I have just been to see a regional education authority that will tender for 300 teaching rovers a year. Price carries most of the marks, so this is a cheap product. They want a small four-wheel-drive rover with a turning sensor head, which pupils of 11 to 14 build and then program.

- It is used indoors and dry, on vinyl, wood and carpet tile.
- It goes back into a pigeonhole 290 x 200 x 170 mm, and weighs no more than 1 kg with cells.
- It carries 0.15 kg of the school's own gadgets on top, and must take line sensors underneath later.
- Laden, it drives at 0.2 m/s or more, climbs a 15° ramp and turns on the spot.
- With one wheel on a 15 mm block, the other three must still bear on the floor. Laden on a level floor, it needs 10 mm of clearance.
- It measures the distance to a wall ahead, up to 2 m. Without moving its wheels, it must also find an object 0.5 m away anywhere from 80° left to 80° right.
- Lessons are written for the Arduino Uno R3 (68.6 x 53.4 mm), which is programmed over USB with the rover closed up.
- Supply is 7.2 V nominal, from the rechargeable AA cells that the schools already own, and lasts a 60-minute lesson.
- Cells put in backwards, or a wheel held by hand, must do no damage.
- Pupils build it with hand tools and don't solder. Worn motors, of any kind, must come out without breaking other pieces.

Our shop has laser cutters, a router, printers, a small mill and lathe, a vacuum former and an assembly bench. Outside we can call on moulders, sheet-metal and spring makers, board houses and the usual hobby-parts wholesalers.

**Design reasoning**

**What the floor asks of the wheels**

The pieces add up to about 0.82 kg, so 0.97 kg laden. The 15° ramp then takes 0.97 × 9.81 × sin 15° = 2.5 N. With rolling drag I allow 2.9 N, or 0.024 N m at each 66 mm wheel.

Turning on the spot is harder. A steered front axle would avoid the scrubbing, but it needs a linkage and another actuator, and it can't turn in its own length. I drive the two sides at different speeds instead.

On sprung arms, most of the weight moves to one diagonal in such a turn, up to about 4.8 N on each of two wheels. With a 190 mm wheelbase and 148 mm track, 0.79 of the friction force acts along the wheel. At a friction of 0.7 that is 4.8 × 0.7 × 0.79 × 0.033 = 0.09 N m, and at 1.0 it is about 0.125.

The cheap yellow gearmotor comes in several ratios. At 1:48 it stalls at about 0.07 N m, which is too little. At 1:120 it stalls at 0.17 N m on 6 V, and the pack still gives 0.14 with all four stalled. From 480°/s unloaded, the ramp's torque slows it to 480 × (1 − 0.024 / 0.17) = 412°/s, or 0.24 m/s, so I take 1:120.

**Four wheels on uneven ground**

With motors bolted straight to the body, a 15 mm block lifts a wheel. Each motor therefore sits on its own swinging arm. A coil spring at each arm would need four springs and their seats. One rubber band a side, hooked between the front and rear arms, does the same with two cheap pieces.

The pivot lies behind the motor's can, 42 mm from the axle. Travel from 6° down to 24° up gives 21 mm at the wheel. The band runs 3 mm below the pivots, and its lever grows as a wheel rises. Under the bare rover the arms settle about 6°, where 11 N on a 5.6 mm lever gives 0.06 N m.

A block under one wheel twists the rover, and each arm takes a quarter of it: 4 mm for a 15 mm block. From standing, an arm can drop 8 mm before its stop.

**A pivot in thin sheet**

The wheel's middle plane is 41.5 mm outside the middle of the hull wall. One 4 mm bush with 0.06 mm of clearance would let the arm lean by 0.9°. Two bushes, in plates 19 mm apart between centres, cut that to 0.2°. The inner one sits in an upright plate inside the hull.

A brass sleeve, 4 mm across and 24 mm long, is clamped on an M3 x 35 screw and turns in the bushes with 0.5 mm of end float. A stop pin in the hull, 17 mm from the pivot, runs in a curved slot of the arm.

**A body from one kind of sheet**

At 300 a year a moulded shell would have to carry its tool, and a vacuum-formed one would still need a frame. Acrylic sheet is dearer and cracks at the sharp corners of slots. All body pieces are 3 mm MDF, laser-cut, with no tooling.

The process asks for flat pieces joined by tabs. Most slots are 0.2 mm larger than their tabs. The box, the cab back and the tail plate are held by M3 screws with captive nuts in cross-shaped slots; most other plates are glued. Only the bush seats are drilled and reamed, to 5.5 mm, because an undersized laser-cut hole would squeeze the bush onto its sleeve.

The hull is 68 mm wide and holds the cells. The controller lies above, in a 98 mm wide box. Its lid drops in, slides 5.5 mm under hooks and is held by a 1 mm nib.

**Cells low, electronics high**

Six nickel-metal hydride AA cells give 7.2 V. Side by side they need a holder 92 x 58 mm, which fits the hull's 62 mm inside width and keeps the heaviest item low. It is screwed to a hatch in the belly. Slots ahead of and behind the hatch take line sensors.

The pack sags to 6.7 V at rated load, below the 7 V that the Uno wants, so a step-up converter feeds it 9 V. The servo has its own 5 V converter. These sit on a two-layer FR4 shield, which the board house assembles, with a bridge and a resettable fuse for each motor. A series transistor blocks a reversed pack, and a main fuse holds 3 A. Neither notices a single cell put in backwards: with plain contacts the pack still gives 5 × 1.2 − 1.2 = 4.8 V, and the other five charge that cell until it can overheat and leak. I therefore take a holder, perhaps a dearer one, whose plus contacts lie 0.6 mm back between ribs. A cell's flat end stops on the ribs and the circuit stays open, while a plus pole 1.2 mm high reaches the contact with 1.2 − 0.6 = 0.6 mm to spare. Before release, a sample must be tried with a cell reversed and with the schools' own cells, as some have short plus poles. The rocker switch cuts every drive.

Each lead has a keyed plug at the shield, and only the four motors share a type. The front motor wires enter through 6.5 mm holes in the cab sides, and the rear ones through the box floor.

**Looking ahead and sideways**

An ultrasonic ranger sits fixed behind the lower nose, where it measures distance while driving. Turning it as well would leave the rover blind ahead during a sideways look. The head therefore carries a separate M18 infrared sensor and pans ±90° on a 9 g servo under the cab roof.

The head weighs about 60 g. With that mass at 30 mm, reaching 500°/s in 0.1 s takes 0.06 × 0.03² × 87 = 0.005 N m, against 0.05 steady from the servo. The sensor's cable has a loop behind the cab that pays out as the head turns. The head's floor passes 8 mm above the cab's side walls.

**Building it and getting back in**

1. Ranger to nose, servo to roof, uprights to floors, and bushes and stop pins to the hull sides.
2. All cross plates into one hull side, then the other side.
3. Arms with motors, whose lock nuts are reached through the hatch opening, then the bands.
4. Box, controller and shield.
5. Head base, with its centre screw before the sensor covers it, then sensor and cover.
6. Leads, battery hatch, wheels and lid.

Motors arrive with their leads soldered. The front pairs are threaded through the cab before their contacts are latched into the plug.

To change a motor, take off the lid and unplug its lead, pull off the wheel, undo two nuts and slide the motor outward. A front motor's contacts must also be unlatched from the plug, to draw its wires back through the cab. For the servo, take off head, lid and hatch, and undo its screws through 5 mm holes in the front floor. A pivot's lock nut partly masks one of them, so this takes a slim screwdriver, about 3 mm thick, leaned slightly forward. Turned flat, it is 32.3 x 12.2 mm and leaves through the cab's 38 x 15 mm rear window and the box's front window.

**Check against the brief**

- Pigeonhole: met. It measures 256 x 174 x 148 mm, and at most 262 long with all arms up and 152 high with all arms down.
- Mass: met at an estimated 0.82 kg; to be weighed.
- Payload: 0.15 kg on the lid bends it with 1.5 × 96 / 4 / 137 = 0.3 N/mm², where MDF bears 20 or so; met for strength. Only friction holds a gadget on the ramp, so the lid needs a strap.
- Speed: 0.24 m/s even on the ramp; met.
- Ramp: 2.9 N needed, 4.2 N available at rated torque; met.
- Turning on the spot: enough torque up to a friction of 1; to be tested. The two loaded motors draw 0.6 to 0.8 A each and the fuses hold 0.5 A, so long spins can trip them. This stays open until the shield has the cut-off named under "Held wheel".
- Block: met by geometry; to be tested with real bands.
- Clearance: about 16 mm laden, under the hatch screws; met with new bands. With every arm fully up, 6 mm is left. Bands that have lost a third of their pull leave only about 10 mm, so their life must be found.
- Ranging to 2 m and finding at 0.5 m: to be tested. The pan reaches ±90°; met. The infrared sensor looks out about 120 mm above the floor and may miss lower objects, so I must ask how tall they are.
- Controller, and USB through the back wall: met, as the Uno's own holes are used and its socket stands 1.3 mm proud of the wall.
- Lesson: 2000 mAh / 1.6 A = 75 minutes; met with fresh cells. The schools' own must still give 1600 mAh, which is to be measured.
- Reversed cells: met by geometry, as a flat end stops 0.6 mm short of the plus contact; to be tested with a cell reversed and with the schools' own cells.
- Held wheel: not shown. The stalled motor draws 1 A and its fuse trips at 1 A, but with all four held each draws only 0.85 A. At lower power, too, the fuse may hold while the motor heats up; both are to be tested. The shield needs a timed current cut-off for each motor, in place of its 0.5 A fuse.
- Line sensors: met, with two 16 x 3.2 mm slots in each floor and ten free pins on spare sockets.
- Hand building: no soldering, but fitting the lock nuts through the hatch is to be tested with pupils.
- Motor changes: met for the wheel motors, with a catch; the servo's is to be tested, as its screwdriver only just passes the lock nut. The motor screws' heads lie in a 3.2 mm gap behind the arm, and may turn with a tight nut. The arm must then come off, by its lock nut inside the hatch, so that they can be held.
- Price: not costed; quotes for 300 a year are needed before the tender.

Some weak spots stay open, to be put to the authority. Wide curves run nearly straight on grippy floors, because the wheelbase exceeds the track; pupils must stop or reverse one side. Only friction and the rubber itself damp the arms. MDF swells when wet. The rover isn't built for a fall from a desk or for a child's weight.

design.py (build123d, millimetres) builds the pieces and their assembly, and ends with product, the parts list, where each made piece names the folder of its shop programs. Its other words: bodies: what moves as one, the first standing still; joins: how the copies of a body hold; joints: a tree, each at 0 in the pose drawn; holds_by: the pair that keeps a setting, or hand, or load; lifted: off the floor for this move; stops: copies that meet at the end of a range; rolls: how it runs on the floor; springs: their two ends; cables: drawn only; order: each copy with the way it comes from, and how far; show: about six seconds of the product at work; along: threaded on before the wire is fixed; in_place: wound, tied or threaded where it sits; carries: the load of its use; yearly: how many are made in a year; spec: the ratings, loads, sizes and flows of such a product; drives: what moves each axis; tools: tool points with their payload. Part 1 of 2:

FILE: design.py
"""Four-wheel-drive teaching rover of laser-cut MDF, with sprung arms and a panning sensor head.

The nose points to -x, the left side is -y, and x = 0 lies midway between the axles.
Every MDF piece is drawn flat, as it lies on the laser's bed.
"""
from math import cos, degrees, radians, sin

from build123d import *


CUT = Mode.SUBTRACT
UP = (Align.CENTER, Align.CENTER, Align.MIN)
DOWN = (Align.CENTER, Align.CENTER, Align.MAX)
SIDES = (-1, 1)

# ---- Sheet and joints
T = 3  # MDF
PLAY = 0.2  # of a tab in its slot
SCORE_W, SCORE_DEPTH = 0.15, 0.3  # a line scored by the laser
M3_HOLE, M25_HOLE, M2_HOLE = 3.2, 2.7, 2.2
PILOT, TAPPER_HOLE = 1.7, 2.4  # for 2.2 self-tapping screws
NUT_AF, NUT_H, THIN_NUT_H, LOCK_NUT_H = 5.5, 2.4, 1.5, 4  # M3: ISO 4032, ISO 4035, ISO 10511
NUT_DEPTH, SCREW_SLOT = 4.2, 8  # captive nut and screw slot, from a plate's edge
WASHER_T, LARGE_WASHER_T = 0.5, 0.8  # M3: ISO 7089 and DIN 137, ISO 7093
PCB = 1.6

# ---- Hull and cab
HULL_Y = 34  # half the outer width
HULL_IN = HULL_Y - T
KEEL_Z, DECK_Z, CAB_TOP = 25.5, 66, 102.5
KEEL_X, KEEL_CHAMFER = 80, 9
BOW_X, BROW_X, CAB_REAR = -90, -88, -29.5
BOX_FRONT = -24
CAB_OUTLINE = [(BOX_FRONT, DECK_Z), (BOX_FRONT, DECK_Z + T), (CAB_REAR, 74.5), (CAB_REAR, 91.5), (-41, CAB_TOP), (-84, CAB_TOP),
               (-96.5, 88.5), (-90.5, 82.5), (BROW_X, 82.5), (BROW_X, 59), (BOW_X, 55.5)]
END_X = 82.5  # inner face of the nose plates and of the tail plate
LOWER_NOSE_Z, LOWER_NOSE_TAB = (30, 55.5), (38, 48)
UPPER_NOSE_Z, CAB_TAB = (56, 90), (66, 76)
SLIT_Y, SLIT_Z, SLIT_L = 14.7, 71.3, 11
SLIT_W = 2.2
KNOCKOUT, KNOCKOUT_BRIDGE = 12.4, 1
VISOR_AT, VISOR_ANGLE, VISOR_L, VISOR_TAB = (-94.7, 87.6), 45, 16, (4, 12)  # lower edge of its outer face
ROOF_Z, ROOF_X, ROOF_TAB = 97, (-81, -41.5), (-64.5, -48.5)
CAB_BACK_Z, CAB_SCREW_Z = 52, 82
CAB_WINDOWS = [(19, 78, 93), (27, 56, 64)]  # half width, from, to: sensor leads and the servo's way out above, motor wires below
WIRE_HOLE, WIRE_HOLE_AT = 6.5, (-50, 61)
TAIL_TAB = (46.5, 56.5)
TAIL_SCREW_Z = 42
FLOOR_Z = KEEL_Z + T
FLOOR_X, FLOOR_TAB = 48, (58, 68.5)
KEEPER_TOP = FLOOR_Z + 2 * T
DRIVER_WAY = 5  # lets a screwdriver up to the servo's screws
LINE_SLOT_X, LINE_SLOT_Y, LINE_SLOT_L = 72, 13, 16  # for optional line sensors
HATCH_X, HATCH_SCREW_X = 60, 54
DECK_SCREWS_X = (-11, 75)
DECK_TAB = (40, 60)

# ---- Rear box
BOX_Y = 49
BOX_IN = BOX_Y - T
BOX_BOTTOM, BOX_REAR, LID_Z, EAR_Z = 64, 119.5, 102, 108.5
BOX_FLOOR_TOP = DECK_Z + T
BOX_OUTLINE = [(BOX_FRONT, BOX_BOTTOM), (114.5, BOX_BOTTOM), (BOX_REAR, 67.5), (BOX_REAR, 103.5), (114, EAR_Z), (80.5, EAR_Z),
               (74, LID_Z + T), (17, LID_Z + T), (12, EAR_Z), (-15.5, EAR_Z), (BOX_FRONT, 98.5)]
BOX_WALLS_X = (-19.3, 113.5)  # forward faces of the front and back walls
BOX_WALL_TAB, BOX_WALL_SCREW_Z = (76.5, 86.5), 94
BOX_FLOOR_TABS, BOX_FLOOR_SCREWS_X = [(13, 24), (66.5, 88)], (2.5, 98.5)
WINDOW_Y, WINDOW_Z = 29.5, (78.5, 94.5)
LID_X, LID_TABS_X, LID_TAB_L = (-17, BOX_WALLS_X[1]), (-4, 92), 5.5
CATCH_W, CATCH_H = 6, 1  # nib on the back wall, in front of which the lid's edge drops
HOOK_RAMP = 2.7  # 20 degree lead-in under each hook, which bends the lid down as it slides over the nib
NOTCH_Y, NOTCH_W, NOTCH_DEPTH = -12, 16, 14  # lets a fingertip under the lid to lift it over the nib
VENTS_X, VENT_W, VENT_L = (84.5, 95.2), 3.5, 68
DECK_SLOT_X, DECK_SLOT_Y, DECK_SLOT_W = (0, 37), 26, 9  # passes the plugs of the front motors and of the battery
REAR_WIRE_AT, REAR_WIRE_SLOT = (46, 40), (12, 6)  # passes a rear motor's plug

# ---- Arms: u runs from the axle along the motor, w upward across it
AXLE_X, WHEEL_R = 95, 33
ARM_SLOPE = 11.5  # under the rover's weight the arms settle 6 degrees, or 4 mm, into bump
ARM_Y = HULL_Y + 3.2  # inner face of an arm
MOTOR_Y = ARM_Y + T
PIVOT = (41, 8)  # behind the motor's can, 42 from the axle and 3 above the band
ARM_SHOULDER_R = 4.5
ARM_ROOT_U, ARM_ROOT_W = (16.5, PIVOT[0] + ARM_SHOULDER_R), 2 * (PIVOT[1] + ARM_SHOULDER_R)
POST_U, DISC_R, NECK_W = 66, 8.25, 10
DROOP, BUMP = 6, 24  # 21 of travel at the wheel; at full bump the discs are still above the keel
STOP_R, STOP_ANGLE, STOP_SLOT = 17, 203, 3.8  # the hull's stop pin from the pivot, and the width of its slot
SLEEVE_D, SLEEVE_BORE, POST_SLEEVE_L, PIVOT_SLEEVE_L = 4, 3.1, 2.5, 24  # brass, under the band and as the pivot's journal
BUSH_D, BUSH_L, BUSH_FLANGE_D, BUSH_FLANGE_T = 5.5, 4, 9.5, 0.75  # flanged plain bush 4 x 5.5 x 4
BUSH_GRIP = 0.03  # its oversize as sold, which holds it in an H7 seat of BUSH_D
PIVOT_PLATE_Y = 15  # outer face of the plate with the inner bush; the sleeve's length leaves the arm 0.5 of float
PIVOT_PLATE_TOP, PIVOT_PLATE_TABS = 56, [(51, 56), (64.5, FLOOR_TAB[1])]
BAND_T, BAND_W = 1.2, 1.8  # as stretched
CORNERS = {"front left": (-1, -1), "front right": (-1, 1), "rear left": (1, -1), "rear right": (1, 1)}

# ---- TT gearmotor
GEARBOX_U, GEARBOX_W, GEARBOX_T = (-11.3, 26.3), 22.5, 18.8
BOLT_U, BOLT_W = 20.5, 8.75
SHAFT_D, SHAFT_FLAT, SHAFT_OUT = 5.4, 3.7, 9
COLLAR_U, CAN_U, CAP_U, CAN_D, CAN_FLAT = 37.5, 47.5, 53, 20.2, 15.2
STRAP_T, STRAP_W, HOOK_U = 0.7, 8, 32
TAG_U, TAG_W, TAG_SIZE, TAG_EYE, TAG_T = 47.5, 5.9, 3.4, 1.6, 0.4
MOTOR_BOLTS, POST = [(BOLT_U, s * BOLT_W) for s in SIDES], (POST_U, 0)
STOP = (PIVOT[0] + STOP_R * cos(radians(STOP_ANGLE)), PIVOT[1] + STOP_R * sin(radians(STOP_ANGLE)))

# ---- Wheel, about its middle plane
WHEEL_Y, TYRE_W, RIM_W, RIM_R, RIM_BORE_R = 74, 26, 24, 25.6, 24.5
SPOKES, SPOKE_W, CAP_R, SOCKET_DEPTH, SOCKET_GRIP = 6, 9.4, 7.3, 8, 0.1
GROOVES, TREAD_DEPTH, SIPE_PAIRS, SIPE_SKEW = (-4.2, 0, 4.2), 0.8, 30, 27
HAIRLINE_W, HAIRLINE_DEPTH, HAIRLINE_SKEW, HAIRLINE_RING = 0.2, 0.3, 50, 7.4  # across the two middle ribs, and round each shoulder
WHEEL_TURN = {"front left": 14, "front right": 15, "rear left": 46, "rear right": 46}

# ---- 9 g servo, from the underside of its ears
PAN_X = -60.5
SERVO_L, SERVO_W, SERVO_MID = 22.8, 12.2, -5.3
SERVO_EARS, SERVO_EAR_T, SERVO_PITCH = 32.3, 2.5, 27.8
SERVO_UP, SERVO_DOWN, SERVO_COLLAR = 7.2, 15.9, 11.6
SPLINE_D, SPLINE_TOP, HORN_TOP, HORN_T, HORN_BOLT = 4.8, 14.8, 16, 1.5, 13
SERVO_Z = ROOF_Z - SERVO_EAR_T
SERVO_HOLES = [SERVO_MID + s * SERVO_PITCH / 2 for s in SIDES]

# ---- Head, from the pan axis and the underside of its floor
HEAD_Z = SERVO_Z + HORN_TOP
HEAD_Y = 20
HEAD_IN = HEAD_Y - T
CHEEK_Y = HEAD_IN - PLAY  # outer face of a cheek, over which the cover slides
CHEEK_IN = CHEEK_Y - T
HEAD_FRONT, HEAD_REAR, HEAD_TOP, HEAD_EAR = -44.5, 39.5, 35, 37.5
HEAD_OUTLINE = [(-37, T), (35, T), (HEAD_REAR, 11), (HEAD_REAR, HEAD_EAR), (15.5, HEAD_EAR), (12, HEAD_TOP), (HEAD_FRONT, HEAD_TOP), (HEAD_FRONT, 11)]
HEAD_FLOOR_X = (-36.5, 34.5)
HEAD_TOP_TAB, HEAD_BACK_X, HEAD_BACK_TAB, HEAD_BACK_KEY = (-15, 7), 31.5, (12.5, 22.5), 5
HEAD_SCREWS_X, HEAD_SCREW_Z = (-24.5, 23.5), 7.5
HEAD_SCORE_X, HEAD_SCORE_Y = (-26, 6.5), 9.5
CHEEK_TABS, HEAD_RAIL_H = [(-22, -10), (10, 22)], 9
SENSOR_PLATE_X, SENSOR_TAB = -33.5, (12.5, 22.5)
SENSOR_Z, SENSOR_D, SENSOR_L, SENSOR_NUT_D, SENSOR_NUT_T, LENS_Y = 17.5, 18, 45, 23, 6, 3.3  # E18-D80NK, M18 x 1
SENSOR_X = SENSOR_PLATE_X - SENSOR_NUT_T + 0.5
SENSOR_CABLE = 3.2

# ---- HC-SR04 ranger
RANGER_Z, RANGER_L, RANGER_W = 43.5, 45, 20
CAN_Y, TRANSDUCER_D, TRANSDUCER_L, TRANSDUCER_HOLE = 13, 16, 12.5, 16.5
RANGER_HOLES = [(a * 20.5, b * 8.5) for a in SIDES for b in SIDES]
RANGER_BOARD_HOLE = 1.8
CRYSTAL_H, RANGER_GAP = 3.5, 4  # four spacers keep its HC-49/S crystal and its solder joints off the nose
RANGER_X = -END_X + RANGER_GAP  # front of its board

BOARD_SPACER_L = 3
BOARD_Z = BOX_FLOOR_TOP + BOARD_SPACER_L
UNO_L, UNO_W, UNO_X = 68.6, 53.4, 111.5  # Arduino Uno R3, from the middle of its USB edge
UNO_HOLES = [(-13.97, 24.13), (-15.24, -24.13), (-66.04, 19.05), (-66.04, -8.89)]
BOARD_SCREWS = [(UNO_X + x, y) for x, y in UNO_HOLES]
PITCH, PIN, TAIL_L, SOCKET_H, HEADER_H = 2.54, 0.64, 3.4, 8.5, 2.5
UNO_HEADERS = {"power": (-36.83, 24.13, 8), "analog": (-57.15, 24.13, 6), "high": (-30.23, -24.13, 10), "low": (-54.61, -24.13, 8)}  # middle, pins
USB_Y, USB_W, USB_H, USB_OUT = -11.4, 12, 11, 6.3
SHIELD_X, SHIELD_W, SHIELD_R = (-82, -16.5), 70, 1.5
SHIELD_Z = BOARD_Z + PCB + SOCKET_H + HEADER_H
JST = {"PH": (2, 1.95, 6.25, 8.25, 4.8, 0.5, 0.75),  # pitch, margin beside the end pins, mouth, end of the plug, height, pin, hole
       "XH": (2.5, 2.45, 9.2, 11.7, 6, 0.64, 1),
       "VH": (3.96, 1.95, 14.9, 19, 8.5, 1.14, 1.7)}
FRONT_ROW, POWER_ROW, SPARE_ROW = -72.5, -6.5, 30.5
SHIELD_SOCKETS = {  # x, y, heading, series, pins; only the four motors share a plug
    "front left": (FRONT_ROW, -7.7, 180, "XH", 2), "front right": (FRONT_ROW, 0.9, 180, "XH", 2),
    "rear left": (FRONT_ROW, -16.3, 180, "XH", 2), "rear right": (FRONT_ROW, 9.5, 180, "XH", 2),
    "ranger": (FRONT_ROW, -27.5, 180, "XH", 4), "eye": (FRONT_ROW, 18.3, 180, "PH", 3), "servo": (FRONT_ROW, 28.5, 180, "XH", 3),
    "battery": (-22, POWER_ROW, 270, "VH", 2), "switch": (-33.2, POWER_ROW, 270, "VH", 3)}
SPARE_SOCKETS = {"spare analog": (-57.25, SPARE_ROW, 90, "XH", 6), "spare digital": (-54.75, -SPARE_ROW, 270, "XH", 8)}  # upright, for the free pins
SWITCH_Y, SWITCH_Z, SWITCH_CUT, SWITCH_DEPTH, SWITCH_TABS, SWITCH_TAB_L = 14, 92.5, (19.2, 13), 12.5, (0, 7), 7.5
HOLDER_L, HOLDER_W, HOLDER_H, HOLDER_FLOOR, HOLDER_WALL = 92, 58, 16, 1.5, 1.5
CELL_D, CELL_L, CELL_BAY, CELL_PITCH, CELL_SHIFT = 14.3, 50.3, 14.6, 14.8, 1.3  # IEC HR6
PLUS_RECESS, PLUS_RIB = 0.6, (3.2, 5.2)  # of a plus contact behind its two ribs, and their reach from the cell's axis
CELLS = [((k - 2.5) * CELL_PITCH, (-1) ** k) for k in range(6)]  # x, and the way the plus pole points
CELL_Z = HOLDER_FLOOR + CELL_D / 2
HOLDER_SCREWS = [(a * 2 * CELL_PITCH, b * 14) for a in SIDES for b in SIDES]
HOLDER_Z = FLOOR_Z


# ======== Features that many pieces share

def patch(xs, ys, mode=Mode.ADD):
    """A rectangle between two x and two y."""
    with Locations((sum(xs) / 2, sum(ys) / 2)):
        Rectangle(abs(xs[1] - xs[0]), abs(ys[1] - ys[0]), mode=mode)


def tab_slot(xs, ys):
    """The slot for a tab that fills xs by ys."""
    with Locations((sum(xs) / 2, sum(ys) / 2)):
        Rectangle(abs(xs[1] - xs[0]) + PLAY, abs(ys[1] - ys[0]) + PLAY, mode=CUT)


def holes(d, *places):
    with Locations(*places):
        Circle(d / 2, mode=CUT)


def nut_slot(x, y, inward):
    """Cross-shaped pocket for an M3 nut, from an edge at (x, y) in the direction inward."""
    with Locations(Location((x, y), inward)):
        patch((0, SCREW_SLOT), (-M3_HOLE / 2, M3_HOLE / 2), CUT)
        patch((NUT_DEPTH, NUT_DEPTH + NUT_H + PLAY), both((NUT_AF + PLAY) / 2), CUT)


def nut_pocket(place):
    """Hexagon in which an ISO 4032 M3 nut is glued."""
    with Locations(place):
        RegularPolygon((NUT_AF + 0.1) / 2, 6, major_radius=False, mode=CUT)


def block(xs, ys, zs, mode=Mode.ADD):
    with Locations((sum(xs) / 2, sum(ys) / 2, sum(zs) / 2)):
        Box(abs(xs[1] - xs[0]), abs(ys[1] - ys[0]), abs(zs[1] - zs[0]), mode=mode)


def both(half):
    return -half, half


def around(middle, size):
    return middle - size / 2, middle + size / 2


def sheet(start):
    return start, start + T


def arm_point(u, w, end=1):
    """x and z of a point of the front (end = -1) or rear arm."""
    c, s = cos(radians(ARM_SLOPE)), sin(radians(ARM_SLOPE))
    return end * (AXLE_X - u * c + w * s), WHEEL_R + u * s + w * c


def score(lines):
    """Scores straight lines, each parallel to x or y, into the top face."""
    for (x0, y0), (x1, y1) in lines:
        with Locations(((x0 + x1) / 2, (y0 + y1) / 2, T)):
            Box(abs(x1 - x0) + SCORE_W, abs(y1 - y0) + SCORE_W, SCORE_DEPTH, align=DOWN, mode=CUT)


NOSE_SCORES = [line for a in SIDES for b in SIDES for line in (
    ((a * KNOCKOUT_BRIDGE / 2, SLIT_Z + b * KNOCKOUT / 2), (a * KNOCKOUT / 2, SLIT_Z + b * KNOCKOUT / 2)),
    ((a * KNOCKOUT / 2, SLIT_Z + b * KNOCKOUT / 2), (a * KNOCKOUT / 2, SLIT_Z + b * KNOCKOUT_BRIDGE / 2)))]
HEAD_SCORE_CORNERS = [(HEAD_SCORE_X[i], s * HEAD_SCORE_Y) for i, s in ((0, -1), (1, -1), (1, 1), (0, 1))]
HEAD_SCORES = list(zip(HEAD_SCORE_CORNERS, HEAD_SCORE_CORNERS[1:] + HEAD_SCORE_CORNERS[:1]))


# ======== Hull and cab

def make_hull_side():
    tail_x, chine_z = KEEL_X + KEEL_CHAMFER, KEEL_Z + KEEL_CHAMFER
    with BuildPart() as side:
        with BuildSketch():
            Polygon((BOW_X, chine_z), (-KEEL_X, KEEL_Z), (KEEL_X, KEEL_Z), (tail_x, chine_z), (tail_x, DECK_Z), *CAB_OUTLINE, align=None)
            patch(DECK_TAB, sheet(DECK_Z))
            for x in DECK_SCREWS_X:
                nut_slot(x, DECK_Z, -90)
            tab_slot(sheet(-END_X - T), LOWER_NOSE_TAB)
            tab_slot(sheet(-END_X - T), CAB_TAB)
            tab_slot(ROOF_TAB, sheet(ROOF_Z))
            tab_slot(sheet(ROOF_X[1]), CAB_TAB)
            tab_slot(sheet(END_X), TAIL_TAB)
            with Locations(Location(VISOR_AT, VISOR_ANGLE)):
                tab_slot(VISOR_TAB, sheet(-T))
            holes(M3_HOLE, (ROOF_X[1] + T / 2, CAB_SCREW_Z), (END_X + T / 2, TAIL_SCREW_Z))
            holes(WIRE_HOLE, WIRE_HOLE_AT)
            for end in SIDES:
                tab_slot([end * x for x in FLOOR_TAB], (FLOOR_Z - PLAY, KEEPER_TOP))  # two sheets, so twice the play
                holes(BUSH_D, arm_point(*PIVOT, end))  # reamed H7 for the flanged plain bush
                holes(M3_HOLE, arm_point(*STOP, end))
        extrude(amount=T)
    return side.part


def make_lower_nose():
    with BuildPart() as nose:
        with BuildSketch():
            patch(both(HULL_IN), LOWER_NOSE_Z)
            patch(both(HULL_Y), LOWER_NOSE_TAB)
            with Locations((0, RANGER_Z)):
                holes(TRANSDUCER_HOLE, (-CAN_Y, 0), (CAN_Y, 0))
                holes(M2_HOLE, *RANGER_HOLES)
        extrude(amount=T)
    return nose.part


def make_upper_nose():
    with BuildPart() as nose:
        with BuildSketch():
            patch(both(HULL_IN), UPPER_NOSE_Z)
            patch(both(HULL_Y), CAB_TAB)
            with Locations((-SLIT_Y, SLIT_Z), (SLIT_Y, SLIT_Z)):
                SlotOverall(SLIT_L, SLIT_W, mode=CUT)
        extrude(amount=T)
        score(NOSE_SCORES)  # knock-out for an accessory
    return nose.part


def make_visor():
    with BuildPart() as visor:
        with BuildSketch():
            patch((0, VISOR_L), both(HULL_IN))
            patch(VISOR_TAB, both(HULL_Y))
        extrude(amount=T)
    return visor.part


def make_roof():
    with BuildPart() as roof:
        with BuildSketch():
            patch(ROOF_X, both(HULL_IN))
            patch(ROOF_TAB, both(HULL_Y))
            tab_slot(around(PAN_X, SERVO_W), around(SERVO_MID, SERVO_L))  # 9 g servo's case
            holes(PILOT, *[(PAN_X, y) for y in SERVO_HOLES])
        extrude(amount=T)
    return roof.part


def make_cab_back():
    with BuildPart() as back:
        with BuildSketch():
            patch(both(HULL_IN), (CAB_BACK_Z, ROOF_Z))
            patch(both(HULL_Y), CAB_TAB)
            nut_slot(-HULL_IN, CAB_SCREW_Z, 0)
            nut_slot(HULL_IN, CAB_SCREW_Z, 180)
            for half, low, high in CAB_WINDOWS:
                with Locations((0, (low + high) / 2)):
                    RectangleRounded(2 * half, high - low, 3, mode=CUT)
        extrude(amount=T)
    return back.part


def make_tail_plate():
    with BuildPart() as tail:
        with BuildSketch():
            patch(both(HULL_IN), (FLOOR_Z + T, DECK_Z))
            patch(both(HULL_Y), TAIL_TAB)
            nut_slot(-HULL_IN, TAIL_SCREW_Z, 0)
            nut_slot(HULL_IN, TAIL_SCREW_Z, 180)
        extrude(amount=T)
    return tail.part


def floor_plate(end_x):
    patch((FLOOR_X, end_x), both(HULL_IN))
    patch(FLOOR_TAB, both(HULL_Y))
    holes(DRIVER_WAY, *[(-PAN_X, -y) for y in SERVO_HOLES])


def make_hull_floor():
    with BuildPart() as floor:
        with BuildSketch():
            floor_plate(END_X)
            holes(M3_HOLE, (HATCH_SCREW_X, 0))
            with Locations((LINE_SLOT_X, -LINE_SLOT_Y), (LINE_SLOT_X, LINE_SLOT_Y)):
                SlotOverall(LINE_SLOT_L, M3_HOLE, rotation=90, mode=CUT)
        extrude(amount=T)
    return floor.part


def make_nut_keeper():
    """Doubles a hull floor under the pivot plates, which it locates, and keeps the hatch's nut from turning."""
    with BuildPart() as keeper:
        with BuildSketch():
            floor_plate(FLOOR_TAB[1])
            nut_pocket((HATCH_SCREW_X, 0))
            for tab in PIVOT_PLATE_TABS:
                for s in SIDES:
                    tab_slot(tab, (s * (PIVOT_PLATE_Y - T), s * PIVOT_PLATE_Y))
        extrude(amount=T)
    return keeper.part


def make_battery_hatch():
    with BuildPart() as hatch:
        with BuildSketch():
            RectangleRounded(2 * HATCH_X, 2 * (HULL_IN - PLAY), 2)
            holes(M3_HOLE, (-HATCH_SCREW_X, 0), (HATCH_SCREW_X, 0))
            holes(M2_HOLE, *HOLDER_SCREWS)
        extrude(amount=T)
    return hatch.part


def make_arm():
    spare = degrees((STOP_SLOT - M3_HOLE) / 2 / STOP_R)
    with BuildPart() as arm:
        with BuildSketch() as outline:
            patch(ARM_ROOT_U, both(ARM_ROOT_W / 2))
            fillet(outline.vertices().group_by(Axis.X)[0], 3.5)
            fillet(outline.vertices().group_by(Axis.X)[-1], ARM_SHOULDER_R)
            patch((ARM_ROOT_U[1], POST_U), both(NECK_W / 2))
            fillet([v for v in outline.vertices() if abs(v.X - ARM_ROOT_U[1]) + abs(abs(v.Y) - NECK_W / 2) < 0.01], 2.5)
            with Locations(POST):
                Circle(DISC_R)
            holes(M3_HOLE, PIVOT, POST)
            holes(M3_HOLE, *MOTOR_BOLTS)  # TT gearmotor
            with BuildLine(mode=Mode.PRIVATE):  # the ends of this slot meet the stop pin
                swing = CenterArc(PIVOT, STOP_R, STOP_ANGLE - DROOP + spare, DROOP + BUMP - 2 * spare)
            SlotArc(swing, STOP_SLOT, mode=CUT)
        extrude(amount=T)
    return arm.part


def make_pivot_plate():
    """Stands inside the hull and carries a pivot's second bush, 19 from the one in the hull side."""
    with BuildPart() as plate:
        with BuildSketch() as outline:
            patch((FLOOR_X, FLOOR_TAB[1]), (KEEPER_TOP, PIVOT_PLATE_TOP))
            fillet(outline.vertices().group_by(Axis.Y)[-1], 7)
            for tab in PIVOT_PLATE_TABS:
                patch(tab, sheet(KEEPER_TOP - T))
            holes(BUSH_D, arm_point(*PIVOT))  # reamed H7 for the flanged plain bush
        extrude(amount=T)
    return plate.part


# ======== Rear box

def make_box_floor():
    with BuildPart() as floor:
        with BuildSketch():
            patch((BOX_FRONT + PLAY, BOX_WALLS_X[1] + T), both(BOX_IN))
            for tab in BOX_FLOOR_TABS:
                patch(tab, both(BOX_Y))
            for s in SIDES:
                for x in BOX_FLOOR_SCREWS_X:
                    nut_slot(x, s * BOX_IN, -90 * s)
                tab_slot(DECK_TAB, (s * HULL_IN, s * HULL_Y))
                holes(M3_HOLE, *[(x, s * (HULL_Y - T / 2)) for x in DECK_SCREWS_X])
                with Locations((REAR_WIRE_AT[0], s * REAR_WIRE_AT[1])):
                    SlotOverall(*REAR_WIRE_SLOT, mode=CUT)
                with Locations((sum(DECK_SLOT_X) / 2, s * DECK_SLOT_Y)):
                    SlotOverall(DECK_SLOT_X[1] - DECK_SLOT_X[0], DECK_SLOT_W, mode=CUT)
            holes(M25_HOLE, *BOARD_SCREWS)  # Arduino Uno R3
        extrude(amount=T)
    return floor.part


def make_box_side():
    with BuildPart() as side:
        with BuildSketch():
            Polygon(*BOX_OUTLINE, align=None)
            for tab in BOX_FLOOR_TABS:
                tab_slot(tab, sheet(DECK_Z))
            holes(M3_HOLE, *[(x, DECK_Z + T / 2) for x in BOX_FLOOR_SCREWS_X])
            for x in BOX_WALLS_X:
                tab_slot(sheet(x), BOX_WALL_TAB)
                holes(M3_HOLE, (x + T / 2, BOX_WALL_SCREW_Z))
            for x in LID_TABS_X:  # the lid drops in, then slides forward under the hook
                entry = (x + LID_TAB_L - PLAY, x + 2 * LID_TAB_L + PLAY)
                patch(entry, (LID_Z, EAR_Z), CUT)
                hook_z = LID_Z + T + PLAY
                patch((x - 2 * PLAY, entry[0]), (LID_Z, hook_z), CUT)
                Polygon((entry[0] - HOOK_RAMP, hook_z), (entry[0], hook_z), (entry[0], hook_z + CATCH_H), align=None, mode=CUT)
        extrude(amount=T)
    return side.part


def box_wall():
    patch(both(BOX_IN), (BOX_FLOOR_TOP, LID_Z))
    patch(both(BOX_Y), BOX_WALL_TAB)
    nut_slot(-BOX_IN, BOX_WALL_SCREW_Z, 0)
    nut_slot(BOX_IN, BOX_WALL_SCREW_Z, 180)


def make_box_front():
    with BuildPart() as front:
        with BuildSketch():
            box_wall()
            with Locations((0, sum(WINDOW_Z) / 2)):
                RectangleRounded(2 * WINDOW_Y, WINDOW_Z[1] - WINDOW_Z[0], 3, mode=CUT)
        extrude(amount=T)
    return front.part


def make_box_back():
    with BuildPart() as back:
        with BuildSketch():
            box_wall()
            patch(both(CATCH_W / 2), (LID_Z, LID_Z + CATCH_H))
            with Locations((NOTCH_Y, LID_Z)):
                RectangleRounded(NOTCH_W, 2 * NOTCH_DEPTH, 7, mode=CUT)
            with Locations((USB_Y, BOARD_Z + PCB + USB_H / 2)):
                Rectangle(USB_W + 1.5, USB_H + 1.5, mode=CUT)  # USB-B socket
            with Locations((SWITCH_Y, SWITCH_Z)):
                Rectangle(*SWITCH_CUT, mode=CUT)  # 21 x 15 rocker switch
        extrude(amount=T)
    return back.part


def make_lid():
    with BuildPart() as lid:
        with BuildSketch():
            patch(LID_X, both(BOX_IN - PLAY))
            for x in LID_TABS_X:
                patch((x, x + LID_TAB_L), both(BOX_Y))
            for x in VENTS_X:
                patch(around(x, VENT_W), both(VENT_L / 2), CUT)
        extrude(amount=T)
    return lid.part


def row(x, y, count, pitch, angle=0):
    """The places of a row of pins about its middle."""
    c, s = cos(radians(angle)), sin(radians(angle))
    return [(x + c * pitch * (k - (count - 1) / 2), y + s * pitch * (k - (count - 1) / 2)) for k in range(count)]


def socket_pins(x, y, heading, series, pins):
    return row(x, y, pins, JST[series][0], heading + 90)


def make_shield():
    """Fuses, H-bridges, two converters and the sockets of all leads, on the Uno R3 header pattern."""
    with BuildPart() as shield:
        with BuildSketch() as outline:
            patch(SHIELD_X, both(SHIELD_W / 2))
            fillet(outline.vertices(), SHIELD_R)
            for x, y, pins in UNO_HEADERS.values():
                holes(1, *row(x, y, pins, PITCH))
            for x, y, heading, series, pins in (SHIELD_SOCKETS | SPARE_SOCKETS).values():
                holes(JST[series][-1], *socket_pins(x, y, heading, series, pins))
        extrude(amount=PCB)
    return shield.part


# ======== Head

def make_head_floor():
    with BuildPart() as floor:
        with BuildSketch():
            patch(HEAD_FLOOR_X, both(HEAD_IN))
            for tab in CHEEK_TABS:
                for s in SIDES:
                    tab_slot(tab, (s * CHEEK_IN, s * HEAD_IN))
            holes(5, (0, 0))  # way in for the horn's screw
            holes(M2_HOLE, (-HORN_BOLT, 0), (HORN_BOLT, 0))
        extrude(amount=T)
    return floor.part


def make_head_cheek():
    with BuildPart() as cheek:
        with BuildSketch():
            patch((HEAD_FLOOR_X[0], HEAD_BACK_X - PLAY), (T, HEAD_TOP - T))
            for tab in CHEEK_TABS:
                patch(tab, sheet(0))
            tab_slot(sheet(SENSOR_PLATE_X), SENSOR_TAB)
            holes(PILOT, *[(x, HEAD_SCREW_Z) for x in HEAD_SCREWS_X])
        extrude(amount=T)
    return cheek.part


def make_head_rail():
    """Lies in the corner of floor, cheek and sensor plate, and doubles the bite of the cover's screws."""
    with BuildPart() as rail:
        with BuildSketch():
            patch((SENSOR_PLATE_X + T, HEAD_BACK_X - PLAY), (T, T + HEAD_RAIL_H))
            holes(PILOT, *[(x, HEAD_SCREW_Z) for x in HEAD_SCREWS_X])
        extrude(amount=T)
    return rail.part


def make_sensor_plate():
    with BuildPart() as plate:
        with BuildSketch():
            patch(both(CHEEK_IN), (T, HEAD_TOP - T))
            patch(both(CHEEK_Y), SENSOR_TAB)
            holes(SENSOR_D + 0.4, (0, SENSOR_Z))  # M18 barrel
        extrude(amount=T)
    return plate.part


def make_head_side():
    with BuildPart() as side:
        with BuildSketch():
            Polygon(*HEAD_OUTLINE, align=None)
            tab_slot(HEAD_TOP_TAB, sheet(HEAD_TOP - T))
            tab_slot(sheet(HEAD_BACK_X), HEAD_BACK_TAB)
            holes(TAPPER_HOLE, *[(x, HEAD_SCREW_Z) for x in HEAD_SCREWS_X])
        extrude(amount=T)
    return side.part


def make_head_top():
    with BuildPart() as top:
        with BuildSketch():
            patch((HEAD_FRONT, HEAD_BACK_X + T), both(HEAD_IN))
            patch(HEAD_TOP_TAB, both(HEAD_Y))
            tab_slot(sheet(HEAD_BACK_X), both(HEAD_BACK_KEY))
        extrude(amount=T)
        score(HEAD_SCORES)  # seat for an accessory
    return top.part


def make_head_back():
    with BuildPart() as back:
        with BuildSketch():
            patch(both(HEAD_IN), (T, HEAD_TOP - T))
            patch(both(HEAD_Y), HEAD_BACK_TAB)
            patch(both(HEAD_BACK_KEY), sheet(HEAD_TOP - T))
            with Locations((0, T)):  # drops over the sensor's cable
                SlotCenterToCenter(2 * (SENSOR_Z - T), SENSOR_CABLE + 1.8, rotation=90, mode=CUT)
        extrude(amount=T)
    return back.part


# ======== Bought: gearmotor (x = u, z outward from the arm) and wheel

def motor_section(u, d, flat):
    """A round with two flats, across the motor's axis at u."""
    with BuildSketch(Plane.YZ.offset(u)) as section:
        with Locations((0, GEARBOX_T / 2)):
            Circle(d / 2)
            Rectangle(d, flat, mode=Mode.INTERSECT)
    return section.sketch


def make_gearbox():
    mid = GEARBOX_T / 2
    with BuildPart() as box:
        block(GEARBOX_U, both(GEARBOX_W / 2), (0, GEARBOX_T))
        fillet(box.edges().filter_by(Axis.Z).group_by(Axis.X)[0], 4)
        extrude(motor_section(GEARBOX_U[1], GEARBOX_W - 0.1, GEARBOX_T - 2 * STRAP_T), amount=COLLAR_U - GEARBOX_U[1])
        block(around(HOOK_U, 1.8), both(2), (0, GEARBOX_T))  # hooks for the strap
        block((GEARBOX_U[0] - 5, GEARBOX_U[0]), both(2.6), around(mid, 2.8))  # front lug
        with Locations((GEARBOX_U[0] - 2.5, 0, mid)):
            Hole(1.2)
        with Locations((11, 0, 0)):
            Cylinder(2, 2, align=DOWN)  # locating peg
        with Locations(*[(u, w, mid) for u, w in MOTOR_BOLTS]):
            Hole(1.55)
        Hole(SHAFT_D / 2 + 0.1)
    return box.part


def make_motor_can():
    with BuildPart() as can:
        extrude(motor_section(COLLAR_U, CAN_D, CAN_FLAT), amount=CAN_U - COLLAR_U)
    return can.part


def make_motor_cap():
    with BuildPart() as cap:
        extrude(motor_section(CAN_U, CAN_D, CAN_FLAT), amount=CAP_U - CAN_U)
        fillet(cap.faces().sort_by(Axis.X)[-1].edges(), 1)
        with BuildSketch(Plane.YZ.offset(CAP_U)):
            with Locations((0, GEARBOX_T / 2)):
                Circle(4)  # rear bearing
        extrude(amount=1.6)
        with BuildSketch(Plane.YZ.offset(CAP_U)):
            with Locations((0, GEARBOX_T / 2)):
                Circle(1)  # end of the rotor's shaft
        extrude(amount=2.6)
    return cap.part


def make_motor_tag():
    with BuildPart() as tag:
        block((0, TAG_T), both(TAG_SIZE / 2), (0, TAG_SIZE))
        block((0, TAG_T), both(TAG_EYE / 2), around(TAG_SIZE / 2, TAG_EYE), CUT)
        block((0, 2), both(TAG_SIZE / 2), (0, TAG_T))  # foot on the motor's cap
    return tag.part


def make_motor_strap():
    mid = GEARBOX_T / 2
    with BuildPart() as strap:
        with BuildSketch(Plane.XZ) as bend:
            patch((HOOK_U - 2.5, CAP_U + STRAP_T), (0, GEARBOX_T))
            fillet(bend.vertices().group_by(Axis.X)[-1], 3)
            with Locations((CAP_U - 20, mid)):
                RectangleRounded(40, GEARBOX_T - 2 * STRAP_T, 3 - STRAP_T, mode=CUT)
        extrude(amount=STRAP_W / 2, both=True)
        for z in (0, GEARBOX_T - STRAP_T):  # wide ends
            with BuildSketch(Plane.XY.offset(z)):
                with Locations((HOOK_U, 0)):
                    RectangleRounded(6.5, STRAP_W + 2.6, 1.2)
            extrude(amount=STRAP_T)
        with Locations(Location((CAP_U, 0, mid), (0, 90, 0))):
            Cylinder(5.4, STRAP_T, align=UP)
            Cylinder(4.1, 4, mode=CUT)
        block(around(HOOK_U, 2), both(2.1), (0, GEARBOX_T), CUT)
    return strap.part


def shaft_section(z, less=0):
    with BuildSketch(Plane.XY.offset(z)) as section:
        Circle((SHAFT_D - less) / 2)
        Rectangle(SHAFT_FLAT - less, SHAFT_D, mode=Mode.INTERSECT)
    return section.sketch


def make_motor_shaft():
    with BuildPart() as shaft:
        extrude(shaft_section(-SHAFT_OUT), amount=GEARBOX_T + 2 * SHAFT_OUT)
        with Locations((0, 0, -0.1)):
            Cylinder(SHAFT_D / 2, GEARBOX_T + 0.2, align=UP)
            Cylinder(3.4, 1.2, align=DOWN)
        with Locations((0, 0, GEARBOX_T + 0.1)):
            Cylinder(3.4, 0.7, align=UP)
        with Locations((0, 0, -SHAFT_OUT), (0, 0, GEARBOX_T + SHAFT_OUT)):
            Cylinder(0.9, 12, mode=CUT)
    return shaft.part


def make_wheel_hub():
    face, shaft_end = RIM_W / 2, MOTOR_Y + GEARBOX_T + SHAFT_OUT - WHEEL_Y
    mouth, dish, back = shaft_end - SOCKET_DEPTH, face - 5.8, -1.4
    with BuildPart() as hub:
        with BuildSketch(Plane.XZ):
            with BuildLine():
                Polyline((CAP_R, dish), (CAP_R - 0.4, dish + 0.4), (0, dish + 0.4), (0, mouth), (4.5, mouth), (4.5, back), (CAP_R + 2, back),
                         (RIM_BORE_R, back + 3.5), (RIM_BORE_R, -face), (RIM_R, -face), (RIM_R, face), (RIM_BORE_R, face), (RIM_BORE_R - 0.3, face - 1))
                ThreePointArc((RIM_BORE_R - 0.3, face - 1), (16, face - 2.7), (CAP_R, dish))
            make_face()
        revolve(axis=Axis.Z)
        with BuildSketch(mode=Mode.PRIVATE) as window:
            tip, half = SPOKE_W / 2 / sin(radians(180 / SPOKES)), radians(180 / SPOKES)
            Polygon((tip, 0), (tip + RIM_R * cos(half), -RIM_R * sin(half)), (tip + RIM_R * cos(half), RIM_R * sin(half)), align=None)
            Circle(RIM_BORE_R - 0.6, mode=Mode.INTERSECT)
            fillet(window.vertices(), 0.7)
        for k in range(SPOKES):
            extrude(window.sketch.rotate(Axis.Z, k * 360 / SPOKES), amount=RIM_W, both=True, mode=CUT)
        extrude(shaft_section(mouth, SOCKET_GRIP), amount=SOCKET_DEPTH, mode=CUT)  # tight on the TT shaft, 5.4 with two flats
    return hub.part


def make_tyre():
    edge, r, shoulder = TYRE_W / 2, WHEEL_R, GROOVES[-1]
    with BuildPart(mode=Mode.PRIVATE) as sipe:  # one curved cut over the shoulder
        with BuildSketch(Plane.XZ):
            Polygon((r + 2, 1.2), (r + 2, 10.5), (r - 3.3, 10.5), (r - 2.9, 8.4), (r - 1.6, 6.3), (r - 1, 3.5), (r - TREAD_DEPTH, 1.2), align=None)
        extrude(amount=0.3, both=True)
    half = sipe.part.rotate(Axis.X, SIPE_SKEW).translate((0, 0, shoulder))
    with BuildPart(mode=Mode.PRIVATE) as hairline:  # one fine cut across a middle rib
        with Locations(Location((r, 0, shoulder / 2), (HAIRLINE_SKEW, 0, 0))):
            Box(2 * HAIRLINE_DEPTH, HAIRLINE_W, (shoulder - 0.5) / cos(radians(HAIRLINE_SKEW)))
    with BuildPart() as tyre:
        with BuildSketch(Plane.XZ) as section:
            with BuildLine():
                Polyline((RIM_R, 0), (RIM_R, RIM_W / 2))
                ThreePointArc((RIM_R, RIM_W / 2), (r - 4.6, edge), (r - 2.2, edge - 1))
                ThreePointArc((r - 2.2, edge - 1), (r - 0.9, edge - 3), (r - 0.4, edge - 5.2))
                Polyline((r - 0.4, edge - 5.2), (r, shoulder), (r, 0), (RIM_R, 0))
            make_face()
            mirror(about=Plane.XZ)
            with Locations(*[(r, z) for z in GROOVES]):
                Rectangle(2 * TREAD_DEPTH, 0.9, mode=CUT)
            with Locations(*[(r - 0.35, s * HAIRLINE_RING) for s in SIDES]):
                Rectangle(2 * HAIRLINE_DEPTH, HAIRLINE_W, mode=CUT)
        revolve(axis=Axis.Z)
        turns = [k * 360 / SIPE_PAIRS + extra for k in range(SIPE_PAIRS) for extra in (0, 5)]
        add([cut.rotate(Axis.Z, turn) for one in (half, hairline.part) for cut in (one, one.mirror(Plane.XY)) for turn in turns], mode=CUT)
    return tyre.part


def make_band():
    """Stretched between the two posts of a side."""
    span = 2 * arm_point(POST_U, 0)[0]
    with BuildPart() as band:
        with BuildSketch():
            SlotCenterToCenter(span, SLEEVE_D + 2 * BAND_T)
            SlotCenterToCenter(span, SLEEVE_D, mode=CUT)
        extrude(amount=BAND_W / 2, both=True)
        fillet(band.edges().filter_by(Plane.XY), 0.45)
    return band.part


# ======== Bought: servo (its long end toward -x) and sensors

def make_servo_case():
    with BuildPart() as case:
        block(around(SERVO_MID, SERVO_L), both(SERVO_W / 2), (-SERVO_DOWN, SERVO_UP))
        fillet(case.edges().filter_by(Axis.Z), 0.6)
        with BuildSketch():
            with Locations((SERVO_MID, 0)):
                RectangleRounded(SERVO_EARS, SERVO_W, 1)
            holes(TAPPER_HOLE, *[(x, 0) for x in SERVO_HOLES])
        extrude(amount=SERVO_EAR_T)
        with BuildSketch(Plane.XY.offset(SERVO_UP)):
            Circle(5.8)
            with Locations((-6.6, 0)):
                Circle(2.8)  # cover of the gear pin
        extrude(amount=SERVO_COLLAR - SERVO_UP)
        with Locations((0, 0, SERVO_COLLAR)):
            Hole(SPLINE_D / 2 + 0.1, 3)
    return case.part


def make_servo_output():
    with BuildPart() as output:
        with Locations((0, 0, SPLINE_TOP)):
            Cylinder(SPLINE_D / 2, SPLINE_TOP - SERVO_COLLAR + 2.9, align=DOWN)
            with PolarLocations(SPLINE_D / 2, 21):
                Box(0.5, 0.3, 2.6, align=DOWN, mode=CUT)
            Hole(1, 5)
    return output.part


def make_servo_horn():
    with BuildPart() as horn:
        with BuildSketch(Plane.XY.offset(HORN_TOP - HORN_T)):
            SlotCenterToCenter(2 * HORN_BOLT + 2, 5)
            holes(M2_HOLE, (-HORN_BOLT, 0), (HORN_BOLT, 0))
        extrude(amount=HORN_T)
        with Locations((0, 0, HORN_TOP)):
            Cylinder(3.6, HORN_TOP - SERVO_COLLAR - 0.5, align=DOWN)
            Hole(M2_HOLE / 2)
        with Locations((0, 0, SPLINE_TOP)):
            Cylinder(SPLINE_D / 2, 3, align=DOWN, mode=CUT)
            with PolarLocations(SPLINE_D / 2, 21):  # 21-tooth spline
                Box(0.5, 0.3, 2.6, align=DOWN)
    return horn.part


def make_sensor_barrel():
    """Its face lies at z = 0, its cable leaves at +z."""
    with BuildPart() as barrel:
        with BuildSketch(Plane.XZ):
            Polygon((0, 3), (8.1, 3), (8.1, 0), (SENSOR_D / 2, 0), (SENSOR_D / 2, 19), (8.4, 19.6), (8.4, SENSOR_L), (3, SENSOR_L),
                    (2.4, SENSOR_L + 6), (0, SENSOR_L + 6), align=None)
        revolve(axis=Axis.Z)
    return barrel.part


def make_sensor_lens():
    with BuildPart() as lens:
        Sphere(3, arc_size1=0, align=UP)
    return lens.part


def make_sensor_nut():
    with BuildPart() as nut:
        Cylinder(SENSOR_NUT_D / 2, SENSOR_NUT_T, align=UP)
        chamfer(nut.edges().filter_by(GeomType.CIRCLE), 0.5)
        Hole(SENSOR_D / 2)
    return nut.part


def make_ranger_board():
    """Its front lies at z = 0; mounted with the header up."""
    with BuildPart() as board:
        with BuildSketch():
            RectangleRounded(RANGER_L, RANGER_W, 1)
            holes(RANGER_BOARD_HOLE, *RANGER_HOLES)
        extrude(amount=-PCB)
        with BuildSketch():
            with Locations((0, -6)):
                SlotOverall(10, 3.6)  # crystal
        extrude(amount=CRYSTAL_H)
        with Locations(*row(0, 8.5, 4, PITCH)):  # the header's solder joints
            Cone(0.9, 0.3, 1.5, align=UP)
        for x in (-14, 0, 14):  # chips
            block(around(x, 4), (-6, 3), (-PCB - 1.5, -PCB))
        block(both(2 * PITCH), (7, 22), (-PCB - PITCH, -PCB))  # angled header with its plug
    return board.part


def make_transducer():
    with BuildPart() as can:
        Cylinder(TRANSDUCER_D / 2, TRANSDUCER_L, align=UP)
        fillet(can.edges().sort_by(Axis.Z)[-1], 0.5)
        with Locations((0, 0, TRANSDUCER_L)):
            Hole(6.5, 3)
    return can.part


def make_transducer_mesh():
    with BuildPart() as mesh:
        with BuildSketch(Plane.XZ):
            Polygon((0, 0), (6.5, 0), (6.5, 1.8), (5.4, 1.8), (5, 1), (4.2, 1.2), (1.4, 0.4), (0.8, 1.2), (0, 1.2), align=None)
        revolve(axis=Axis.Z)
    return mesh.part



def make_uno_board():
    with BuildPart() as board:
        with BuildSketch():
            patch((-UNO_L, 0), both(UNO_W / 2))
            holes(M3_HOLE, *UNO_HOLES)
        extrude(amount=PCB)
    return board.part


def make_uno_parts():
    """Header sockets, microcontroller, supply jack, regulator and capacitors."""
    with BuildPart() as parts:
        for x, y, pins in UNO_HEADERS.values():
            block(around(x, pins * PITCH - 0.6), around(y, 2.5), (0, SOCKET_H))
            with Locations(*[(a, b, SOCKET_H) for a, b in row(x, y, pins, PITCH)]):
                Box(PIN - 0.03, PIN - 0.03, 7, align=DOWN, mode=CUT)  # the contacts grip the pins
        block((-62, -28), (5.5, 15), (0, 7))
        block((-11.2, 1.8), (14.5, 23.5), (0, 11))
        block((-11, -4.5), (5.5, 12), (0, 1.8))
        block((-22.5, -17.5), (-10.5, -5.5), (0, 1))
        with Locations((-18, 17.5), (-24.7, 17.5)):
            Cylinder(3.1, 5.5, align=UP)
    return parts.part

def make_uno_usb():
    with BuildPart() as usb:
        block((USB_OUT - 16, USB_OUT), around(USB_Y, USB_W), (0, USB_H))
        block((USB_OUT - 9, USB_OUT), around(USB_Y, 8.5), around(USB_H / 2, 7.8), CUT)
        block((USB_OUT - 9, USB_OUT - 1), around(USB_Y, 5), around(USB_H / 2, 3))
    return usb.part


def jst_socket(series, ways):
    """JST side-entry socket with its keyed plug; the lead leaves toward +x."""
    pitch, margin, front, plug, height, pin, _ = JST[series]
    half = (ways - 1) * pitch / 2
    with BuildPart() as part:
        block((-1, front), both(half + margin), (0, height))
        block((front, plug), both(half + margin - 0.5), (1, height - 0.8))
        for s in SIDES:  # keyways
            block((front / 2, front), around(s * half, 1), (height - 0.7, height), CUT)
        with Locations(*row(0, 0, ways, pitch, 90)):
            Box(pin, pin, TAIL_L, align=DOWN)
    return part.part


def make_socket_2():
    return jst_socket("XH", 2)


def make_socket_3():
    return jst_socket("XH", 3)


def make_socket_4():
    return jst_socket("XH", 4)


def make_eye_socket():
    return jst_socket("PH", 3)


def make_battery_socket():
    return jst_socket("VH", 2)


def make_switch_socket():
    return jst_socket("VH", 3)


def spare_socket(ways):
    """JST XH top-entry socket, empty."""
    pitch, margin, *_, pin, _ = JST["XH"]
    half = (ways - 1) * pitch / 2
    with BuildPart() as part:
        block((-2.35, 3.4), both(half + margin), (0, 7))
        block((-1.6, 2.65), both(half + margin - 0.75), (1.8, 7), CUT)
        for s in SIDES:  # keyways
            block((-2.35, -1.6), around(s * half, 1.5), (3, 7), CUT)
        with Locations(*[(x, y, -TAIL_L) for x, y in row(0, 0, ways, pitch, 90)]):
            Box(pin, pin, TAIL_L + 6.1, align=UP)
    return part.part


def make_spare_socket_6():
    return spare_socket(6)


def make_spare_socket_8():
    return spare_socket(8)


def pin_header(pins):
    """2.54 pin header; the top of its bar lies at z = 0."""
    with BuildPart() as header:
        Box(pins * PITCH, 2.5, HEADER_H, align=DOWN)
        with Locations(*[(x, 0, 2.4) for x, _ in row(0, 0, pins, PITCH)]):
            Box(PIN, PIN, 2.4 + HEADER_H + 6, align=DOWN)
    return header.part


def make_header_6():
    return pin_header(6)


def make_header_8():
    return pin_header(8)


def make_header_10():
    return pin_header(10)


def make_switch_housing():
    length, width = SWITCH_CUT
    with BuildPart() as housing:
        Box(21, 15, 2, align=UP)
        fillet(housing.edges().filter_by(Axis.Z), 1)
        Box(length - 0.3, width - 0.3, SWITCH_DEPTH, align=DOWN)
        with BuildSketch(Plane.XZ):  # snap wedges behind the wall
            Polygon((length / 2 - 0.2, -T), (length / 2 - 0.2, -9), (length / 2 + 0.5, -T), align=None)
            mirror(about=Plane.YZ)
        extrude(amount=2.8, both=True)
        block(both(length / 2 - 1.1), both(width / 2 - 0.85), (-4.6, 2), CUT)
        with Locations(Location((0, 0, 1), (90, 0, 0))):
            Cylinder(0.65, width - 0.8, mode=CUT)
        for x in SWITCH_TABS:
            block(around(x, 0.8), both(2.4), (-SWITCH_DEPTH - SWITCH_TAB_L, -SWITCH_DEPTH))
    return housing.part


def make_switch_rocker():
    r = SWITCH_CUT[0] / 2 - 1.3
    with BuildPart() as rocker:
        with BuildSketch(Plane.XZ):
            Circle(r)
            Polygon((0, 1.3), (-r, 2.8), (-r, -2), (r, -2), (r, 2.8), align=None, mode=Mode.INTERSECT)
        extrude(amount=SWITCH_CUT[1] / 2 - 1, both=True)
        Cylinder(0.6, SWITCH_CUT[1] - 0.9, rotation=(90, 0, 0))
    return rocker.part


def make_holder_tray():
    inner = HOLDER_W / 2 - HOLDER_WALL
    with BuildPart() as tray:
        Box(HOLDER_L, HOLDER_W, HOLDER_H, align=UP)
        fillet(tray.edges().filter_by(Axis.Z), 1)
        block(both(HOLDER_L / 2 - HOLDER_WALL), both(inner), (CELL_Z + 3, HOLDER_H), CUT)
        for s in SIDES:  # what stays in the middle are the fingers that snap over the cells
            block(both(HOLDER_L / 2 - HOLDER_WALL), (s * 4, s * inner), (HOLDER_FLOOR + 3, HOLDER_H), CUT)
        with Locations(*[(x, 0, HOLDER_FLOOR + CELL_BAY / 2) for x, _ in CELLS]):
            Cylinder(CELL_BAY / 2, 2 * inner, rotation=(90, 0, 0), mode=CUT)
        for x, way in CELLS:  # ribs keep the flat end of a reversed cell off the plus contact
            for s in SIDES:
                block([x + s * a for a in PLUS_RIB], (way * (CELL_L / 2 + CELL_SHIFT - PLUS_RECESS), way * (inner + 0.5)), (HOLDER_FLOOR, HOLDER_H))
        for s in SIDES:  # the contacts' straps pass behind the ribs
            block(both(HOLDER_L / 2 - HOLDER_WALL), (s * (inner - 0.3), s * inner), around(CELL_Z, 4), CUT)
        with Locations(*HOLDER_SCREWS):
            Hole(TAPPER_HOLE / 2)
        with Locations(*[(x, y, HOLDER_FLOOR) for x, y in HOLDER_SCREWS]):
            Cylinder(2.3, HOLDER_H, align=UP, mode=CUT)  # the heads lie between the cells
    return tray.part


def make_holder_contacts():
    inner = HOLDER_W / 2 - HOLDER_WALL
    with BuildPart() as contacts:
        for x, way in CELLS:
            with Locations(Location((x, way * inner, CELL_Z), (90 * way, 0, 0))):
                Cylinder(3, inner - CELL_L / 2 - CELL_SHIFT, align=UP)
            with Locations(Location((x, -way * inner, CELL_Z), (-90 * way, 0, 0))):
                Cone(4, 2.2, inner - CELL_L / 2 + CELL_SHIFT + 0.2, align=UP)
        for k, ((x, way), (next_x, _)) in enumerate(zip(CELLS, CELLS[1:])):  # straps put the cells in series
            block((x, next_x), (way * (inner - 0.3), way * inner), around(CELL_Z, 4))
    return contacts.part


def make_cell():
    with BuildPart() as cell:
        Cylinder(CELL_D / 2, CELL_L - 1.2, align=UP)
        chamfer(cell.edges().filter_by(GeomType.CIRCLE), 0.4)
        Cylinder(2.55, CELL_L, align=UP)
    return cell.part


# ======== Bought: fasteners

def pan_screw(d, length, head_d, head_h, point):
    with BuildPart() as screw:
        with BuildSketch(Plane.XZ):
            with BuildLine():
                Polyline((0.29 * head_d, head_h), (0, head_h), (0, -length), (d / 2 - point / 2, -length), (d / 2, point - length), (d / 2, 0),
                         (head_d / 2, 0), (head_d / 2, 0.45 * head_h))
                RadiusArc((head_d / 2, 0.45 * head_h), (0.29 * head_d, head_h), -0.8 * head_h)
            make_face()
        revolve(axis=Axis.Z)
        with Locations((0, 0, head_h)):  # cross recess
            for turn in (0, 90):
                Box(0.52 * head_d, 0.13 * head_d, 0.55 * head_h, rotation=(0, 0, turn), align=DOWN, mode=CUT)
    return screw.part


def make_screw_m3(length):
    return pan_screw(3, length, 5.6, 2.4, 0.4)


def make_screw_m2(length):
    return pan_screw(2, length, 4, 1.6, 0.3)


def make_ranger_screw():
    return pan_screw(1.6, 10, 3.2, 1.3, 0.2)


def make_board_screw():
    return pan_screw(2.5, 10, 5, 2.1, 0.3)


def make_pivot_bolt():
    """ISO 7380-2 M3 x 35; its low, flanged head lies between the arm and the motor's can."""
    with BuildPart() as bolt:
        with BuildSketch(Plane.XZ):
            with BuildLine():
                Polyline((1.15, 1.65), (0, 1.65), (0, -35), (1.15, -35), (1.5, -34.6), (1.5, 0), (3.45, 0), (3.45, 0.6), (2.6, 0.6))
                RadiusArc((2.6, 0.6), (1.15, 1.65), -3.4)
            make_face()
        revolve(axis=Axis.Z)
        with BuildSketch(Plane.XY.offset(1.65)):
            RegularPolygon(1, 6, major_radius=False)
        extrude(amount=-1, mode=CUT)
    return bolt.part


def make_pivot_bush():
    """The flange seats on z = 0; once it is pressed in, the bore runs 0.06 clear of the sleeve."""
    with BuildPart() as bush:
        with Locations((0, 0, BUSH_FLANGE_T)):
            Cylinder((BUSH_D + BUSH_GRIP) / 2, BUSH_L, align=DOWN)
        chamfer(bush.edges().sort_by(Axis.Z)[0], 0.3)
        Cylinder(BUSH_FLANGE_D / 2, BUSH_FLANGE_T, align=UP)
        Hole((SLEEVE_D + 0.06) / 2)
        chamfer(bush.edges().group_by(Axis.Z)[-1].sort_by(SortBy.RADIUS)[0], 0.3)
    return bush.part


def make_pivot_nut():
    with BuildPart() as nut:
        Cylinder(2.6, LOCK_NUT_H, align=UP)  # collar with the nylon ring
        chamfer(nut.edges().sort_by(Axis.Z)[-1], 0.4)
        with BuildSketch():
            RegularPolygon(NUT_AF / 2, 6, major_radius=False)
        extrude(amount=NUT_H)
        Hole(1.5)
    return nut.part


def make_tapper(length):
    return pan_screw(2.2, length, 4.2, 1.8, 1.7)


def hex_nut(d, across, height):
    with BuildPart() as nut:
        with BuildSketch():
            RegularPolygon(across / 2, 6, major_radius=False)
        extrude(amount=height)
        Hole(d / 2)
    return nut.part


def ring(bore, d, height):
    with BuildPart() as part:
        Cylinder(d / 2, height, align=UP)
        Hole(bore / 2)
    return part.part


# ======== Places

X, Y, Z = Vector(1, 0, 0), Vector(0, 1, 0), Vector(0, 0, 1)


def at(origin, z_dir=Z, x_dir=None):
    return Plane(origin, x_dir or (X if abs(Vector(z_dir).X) < 0.5 else Y), z_dir).location


def upright(s, outer):
    """A side plate, drawn in x and z, whose outer face lies at y = s * outer."""
    return at((0, s * (outer - T / 2) + T / 2, 0), -Y)


def across(x, way=1):
    """A cross plate, drawn in y and z, from x toward way."""
    return at((x, 0, 0), X * way, Y * way)


def arm_xyz(corner, u, w, y):
    end, s = CORNERS[corner]
    x, z = arm_point(u, w, end)
    return x, s * y, z


def on_arm(corner, u, w, y, way=1):
    """At (u, w) of an arm and y from the centre plane; x runs along the motor, z outward (way = 1) or inward."""
    along = Vector(arm_xyz(corner, 1, 0, 0)) - Vector(arm_xyz(corner, 0, 0, 0))
    return at(arm_xyz(corner, u, w, y), Y * (CORNERS[corner][1] * way), along)


def on_pivot_plate(end, s):
    return at((0, s * (PIVOT_PLATE_Y - T / 2) + end * T / 2, 0), Y * -end, X * end)


def on_axle(corner, y, way):
    turn = radians(WHEEL_TURN[corner])
    return at(arm_xyz(corner, 0, 0, y), Y * way, Vector(cos(turn), 0, sin(turn)))


# Captive-nut joints: where the screw's head bears, the way it faces, and the normal of the plate that holds the nut
HULL_JOINTS = [((x + T / 2, s * HULL_Y, z), Y * s, X) for x, z in ((ROOF_X[1], CAB_SCREW_Z), (END_X, TAIL_SCREW_Z)) for s in SIDES]
DECK_JOINTS = [((x, s * (HULL_Y - T / 2), BOX_FLOOR_TOP), Z, Y) for x in DECK_SCREWS_X for s in SIDES]
FLOOR_JOINTS = [((x, s * BOX_Y, DECK_Z + T / 2), Y * s, Z) for x in BOX_FLOOR_SCREWS_X for s in SIDES]
WALL_JOINTS = [((x + T / 2, s * BOX_Y, BOX_WALL_SCREW_Z), Y * s, X) for x in BOX_WALLS_X for s in SIDES]
NUT_JOINTS = HULL_JOINTS + DECK_JOINTS + FLOOR_JOINTS + WALL_JOINTS

ARM_NUT_Y = ARM_Y - LARGE_WASHER_T
JOURNAL_Y = ARM_NUT_Y - THIN_NUT_H  # the pivot's sleeve is clamped between the arm nut and the lock nut
PIVOT_END_Y = JOURNAL_Y - PIVOT_SLEEVE_L
STOP_HEAD_Y = HULL_IN - LARGE_WASHER_T - WASHER_T  # the pin's tip stays 0.5 short of the motor
TAG_Y = MOTOR_Y + (GEARBOX_T + CAN_FLAT) / 2
BOLT_Y = MOTOR_Y + GEARBOX_T
SLEEVE_Y = MOTOR_Y + WASHER_T
BAND_Y = SLEEVE_Y + POST_SLEEVE_L / 2
HEAD = Location((PAN_X, 0, HEAD_Z))
SERVO = Location((PAN_X, 0, SERVO_Z), (0, 0, 90))
RANGER = at((RANGER_X, 0, RANGER_Z), -X, -Y)
UNO = Location((UNO_X, 0, BOARD_Z))
SHIELD = Location((UNO_X, 0, SHIELD_Z))
ON_BOARD = Location((0, 0, PCB))
SWITCH = at((BOX_WALLS_X[1] + T, SWITCH_Y, SWITCH_Z), X, Y)
HOLDER = Location((0, 0, HOLDER_Z))


def on_shield(x, y, heading, *_):
    return SHIELD * ON_BOARD * Location((x, y, 0), heading)


def under_shield(name):
    return SHIELD * Location(UNO_HEADERS[name][:2])
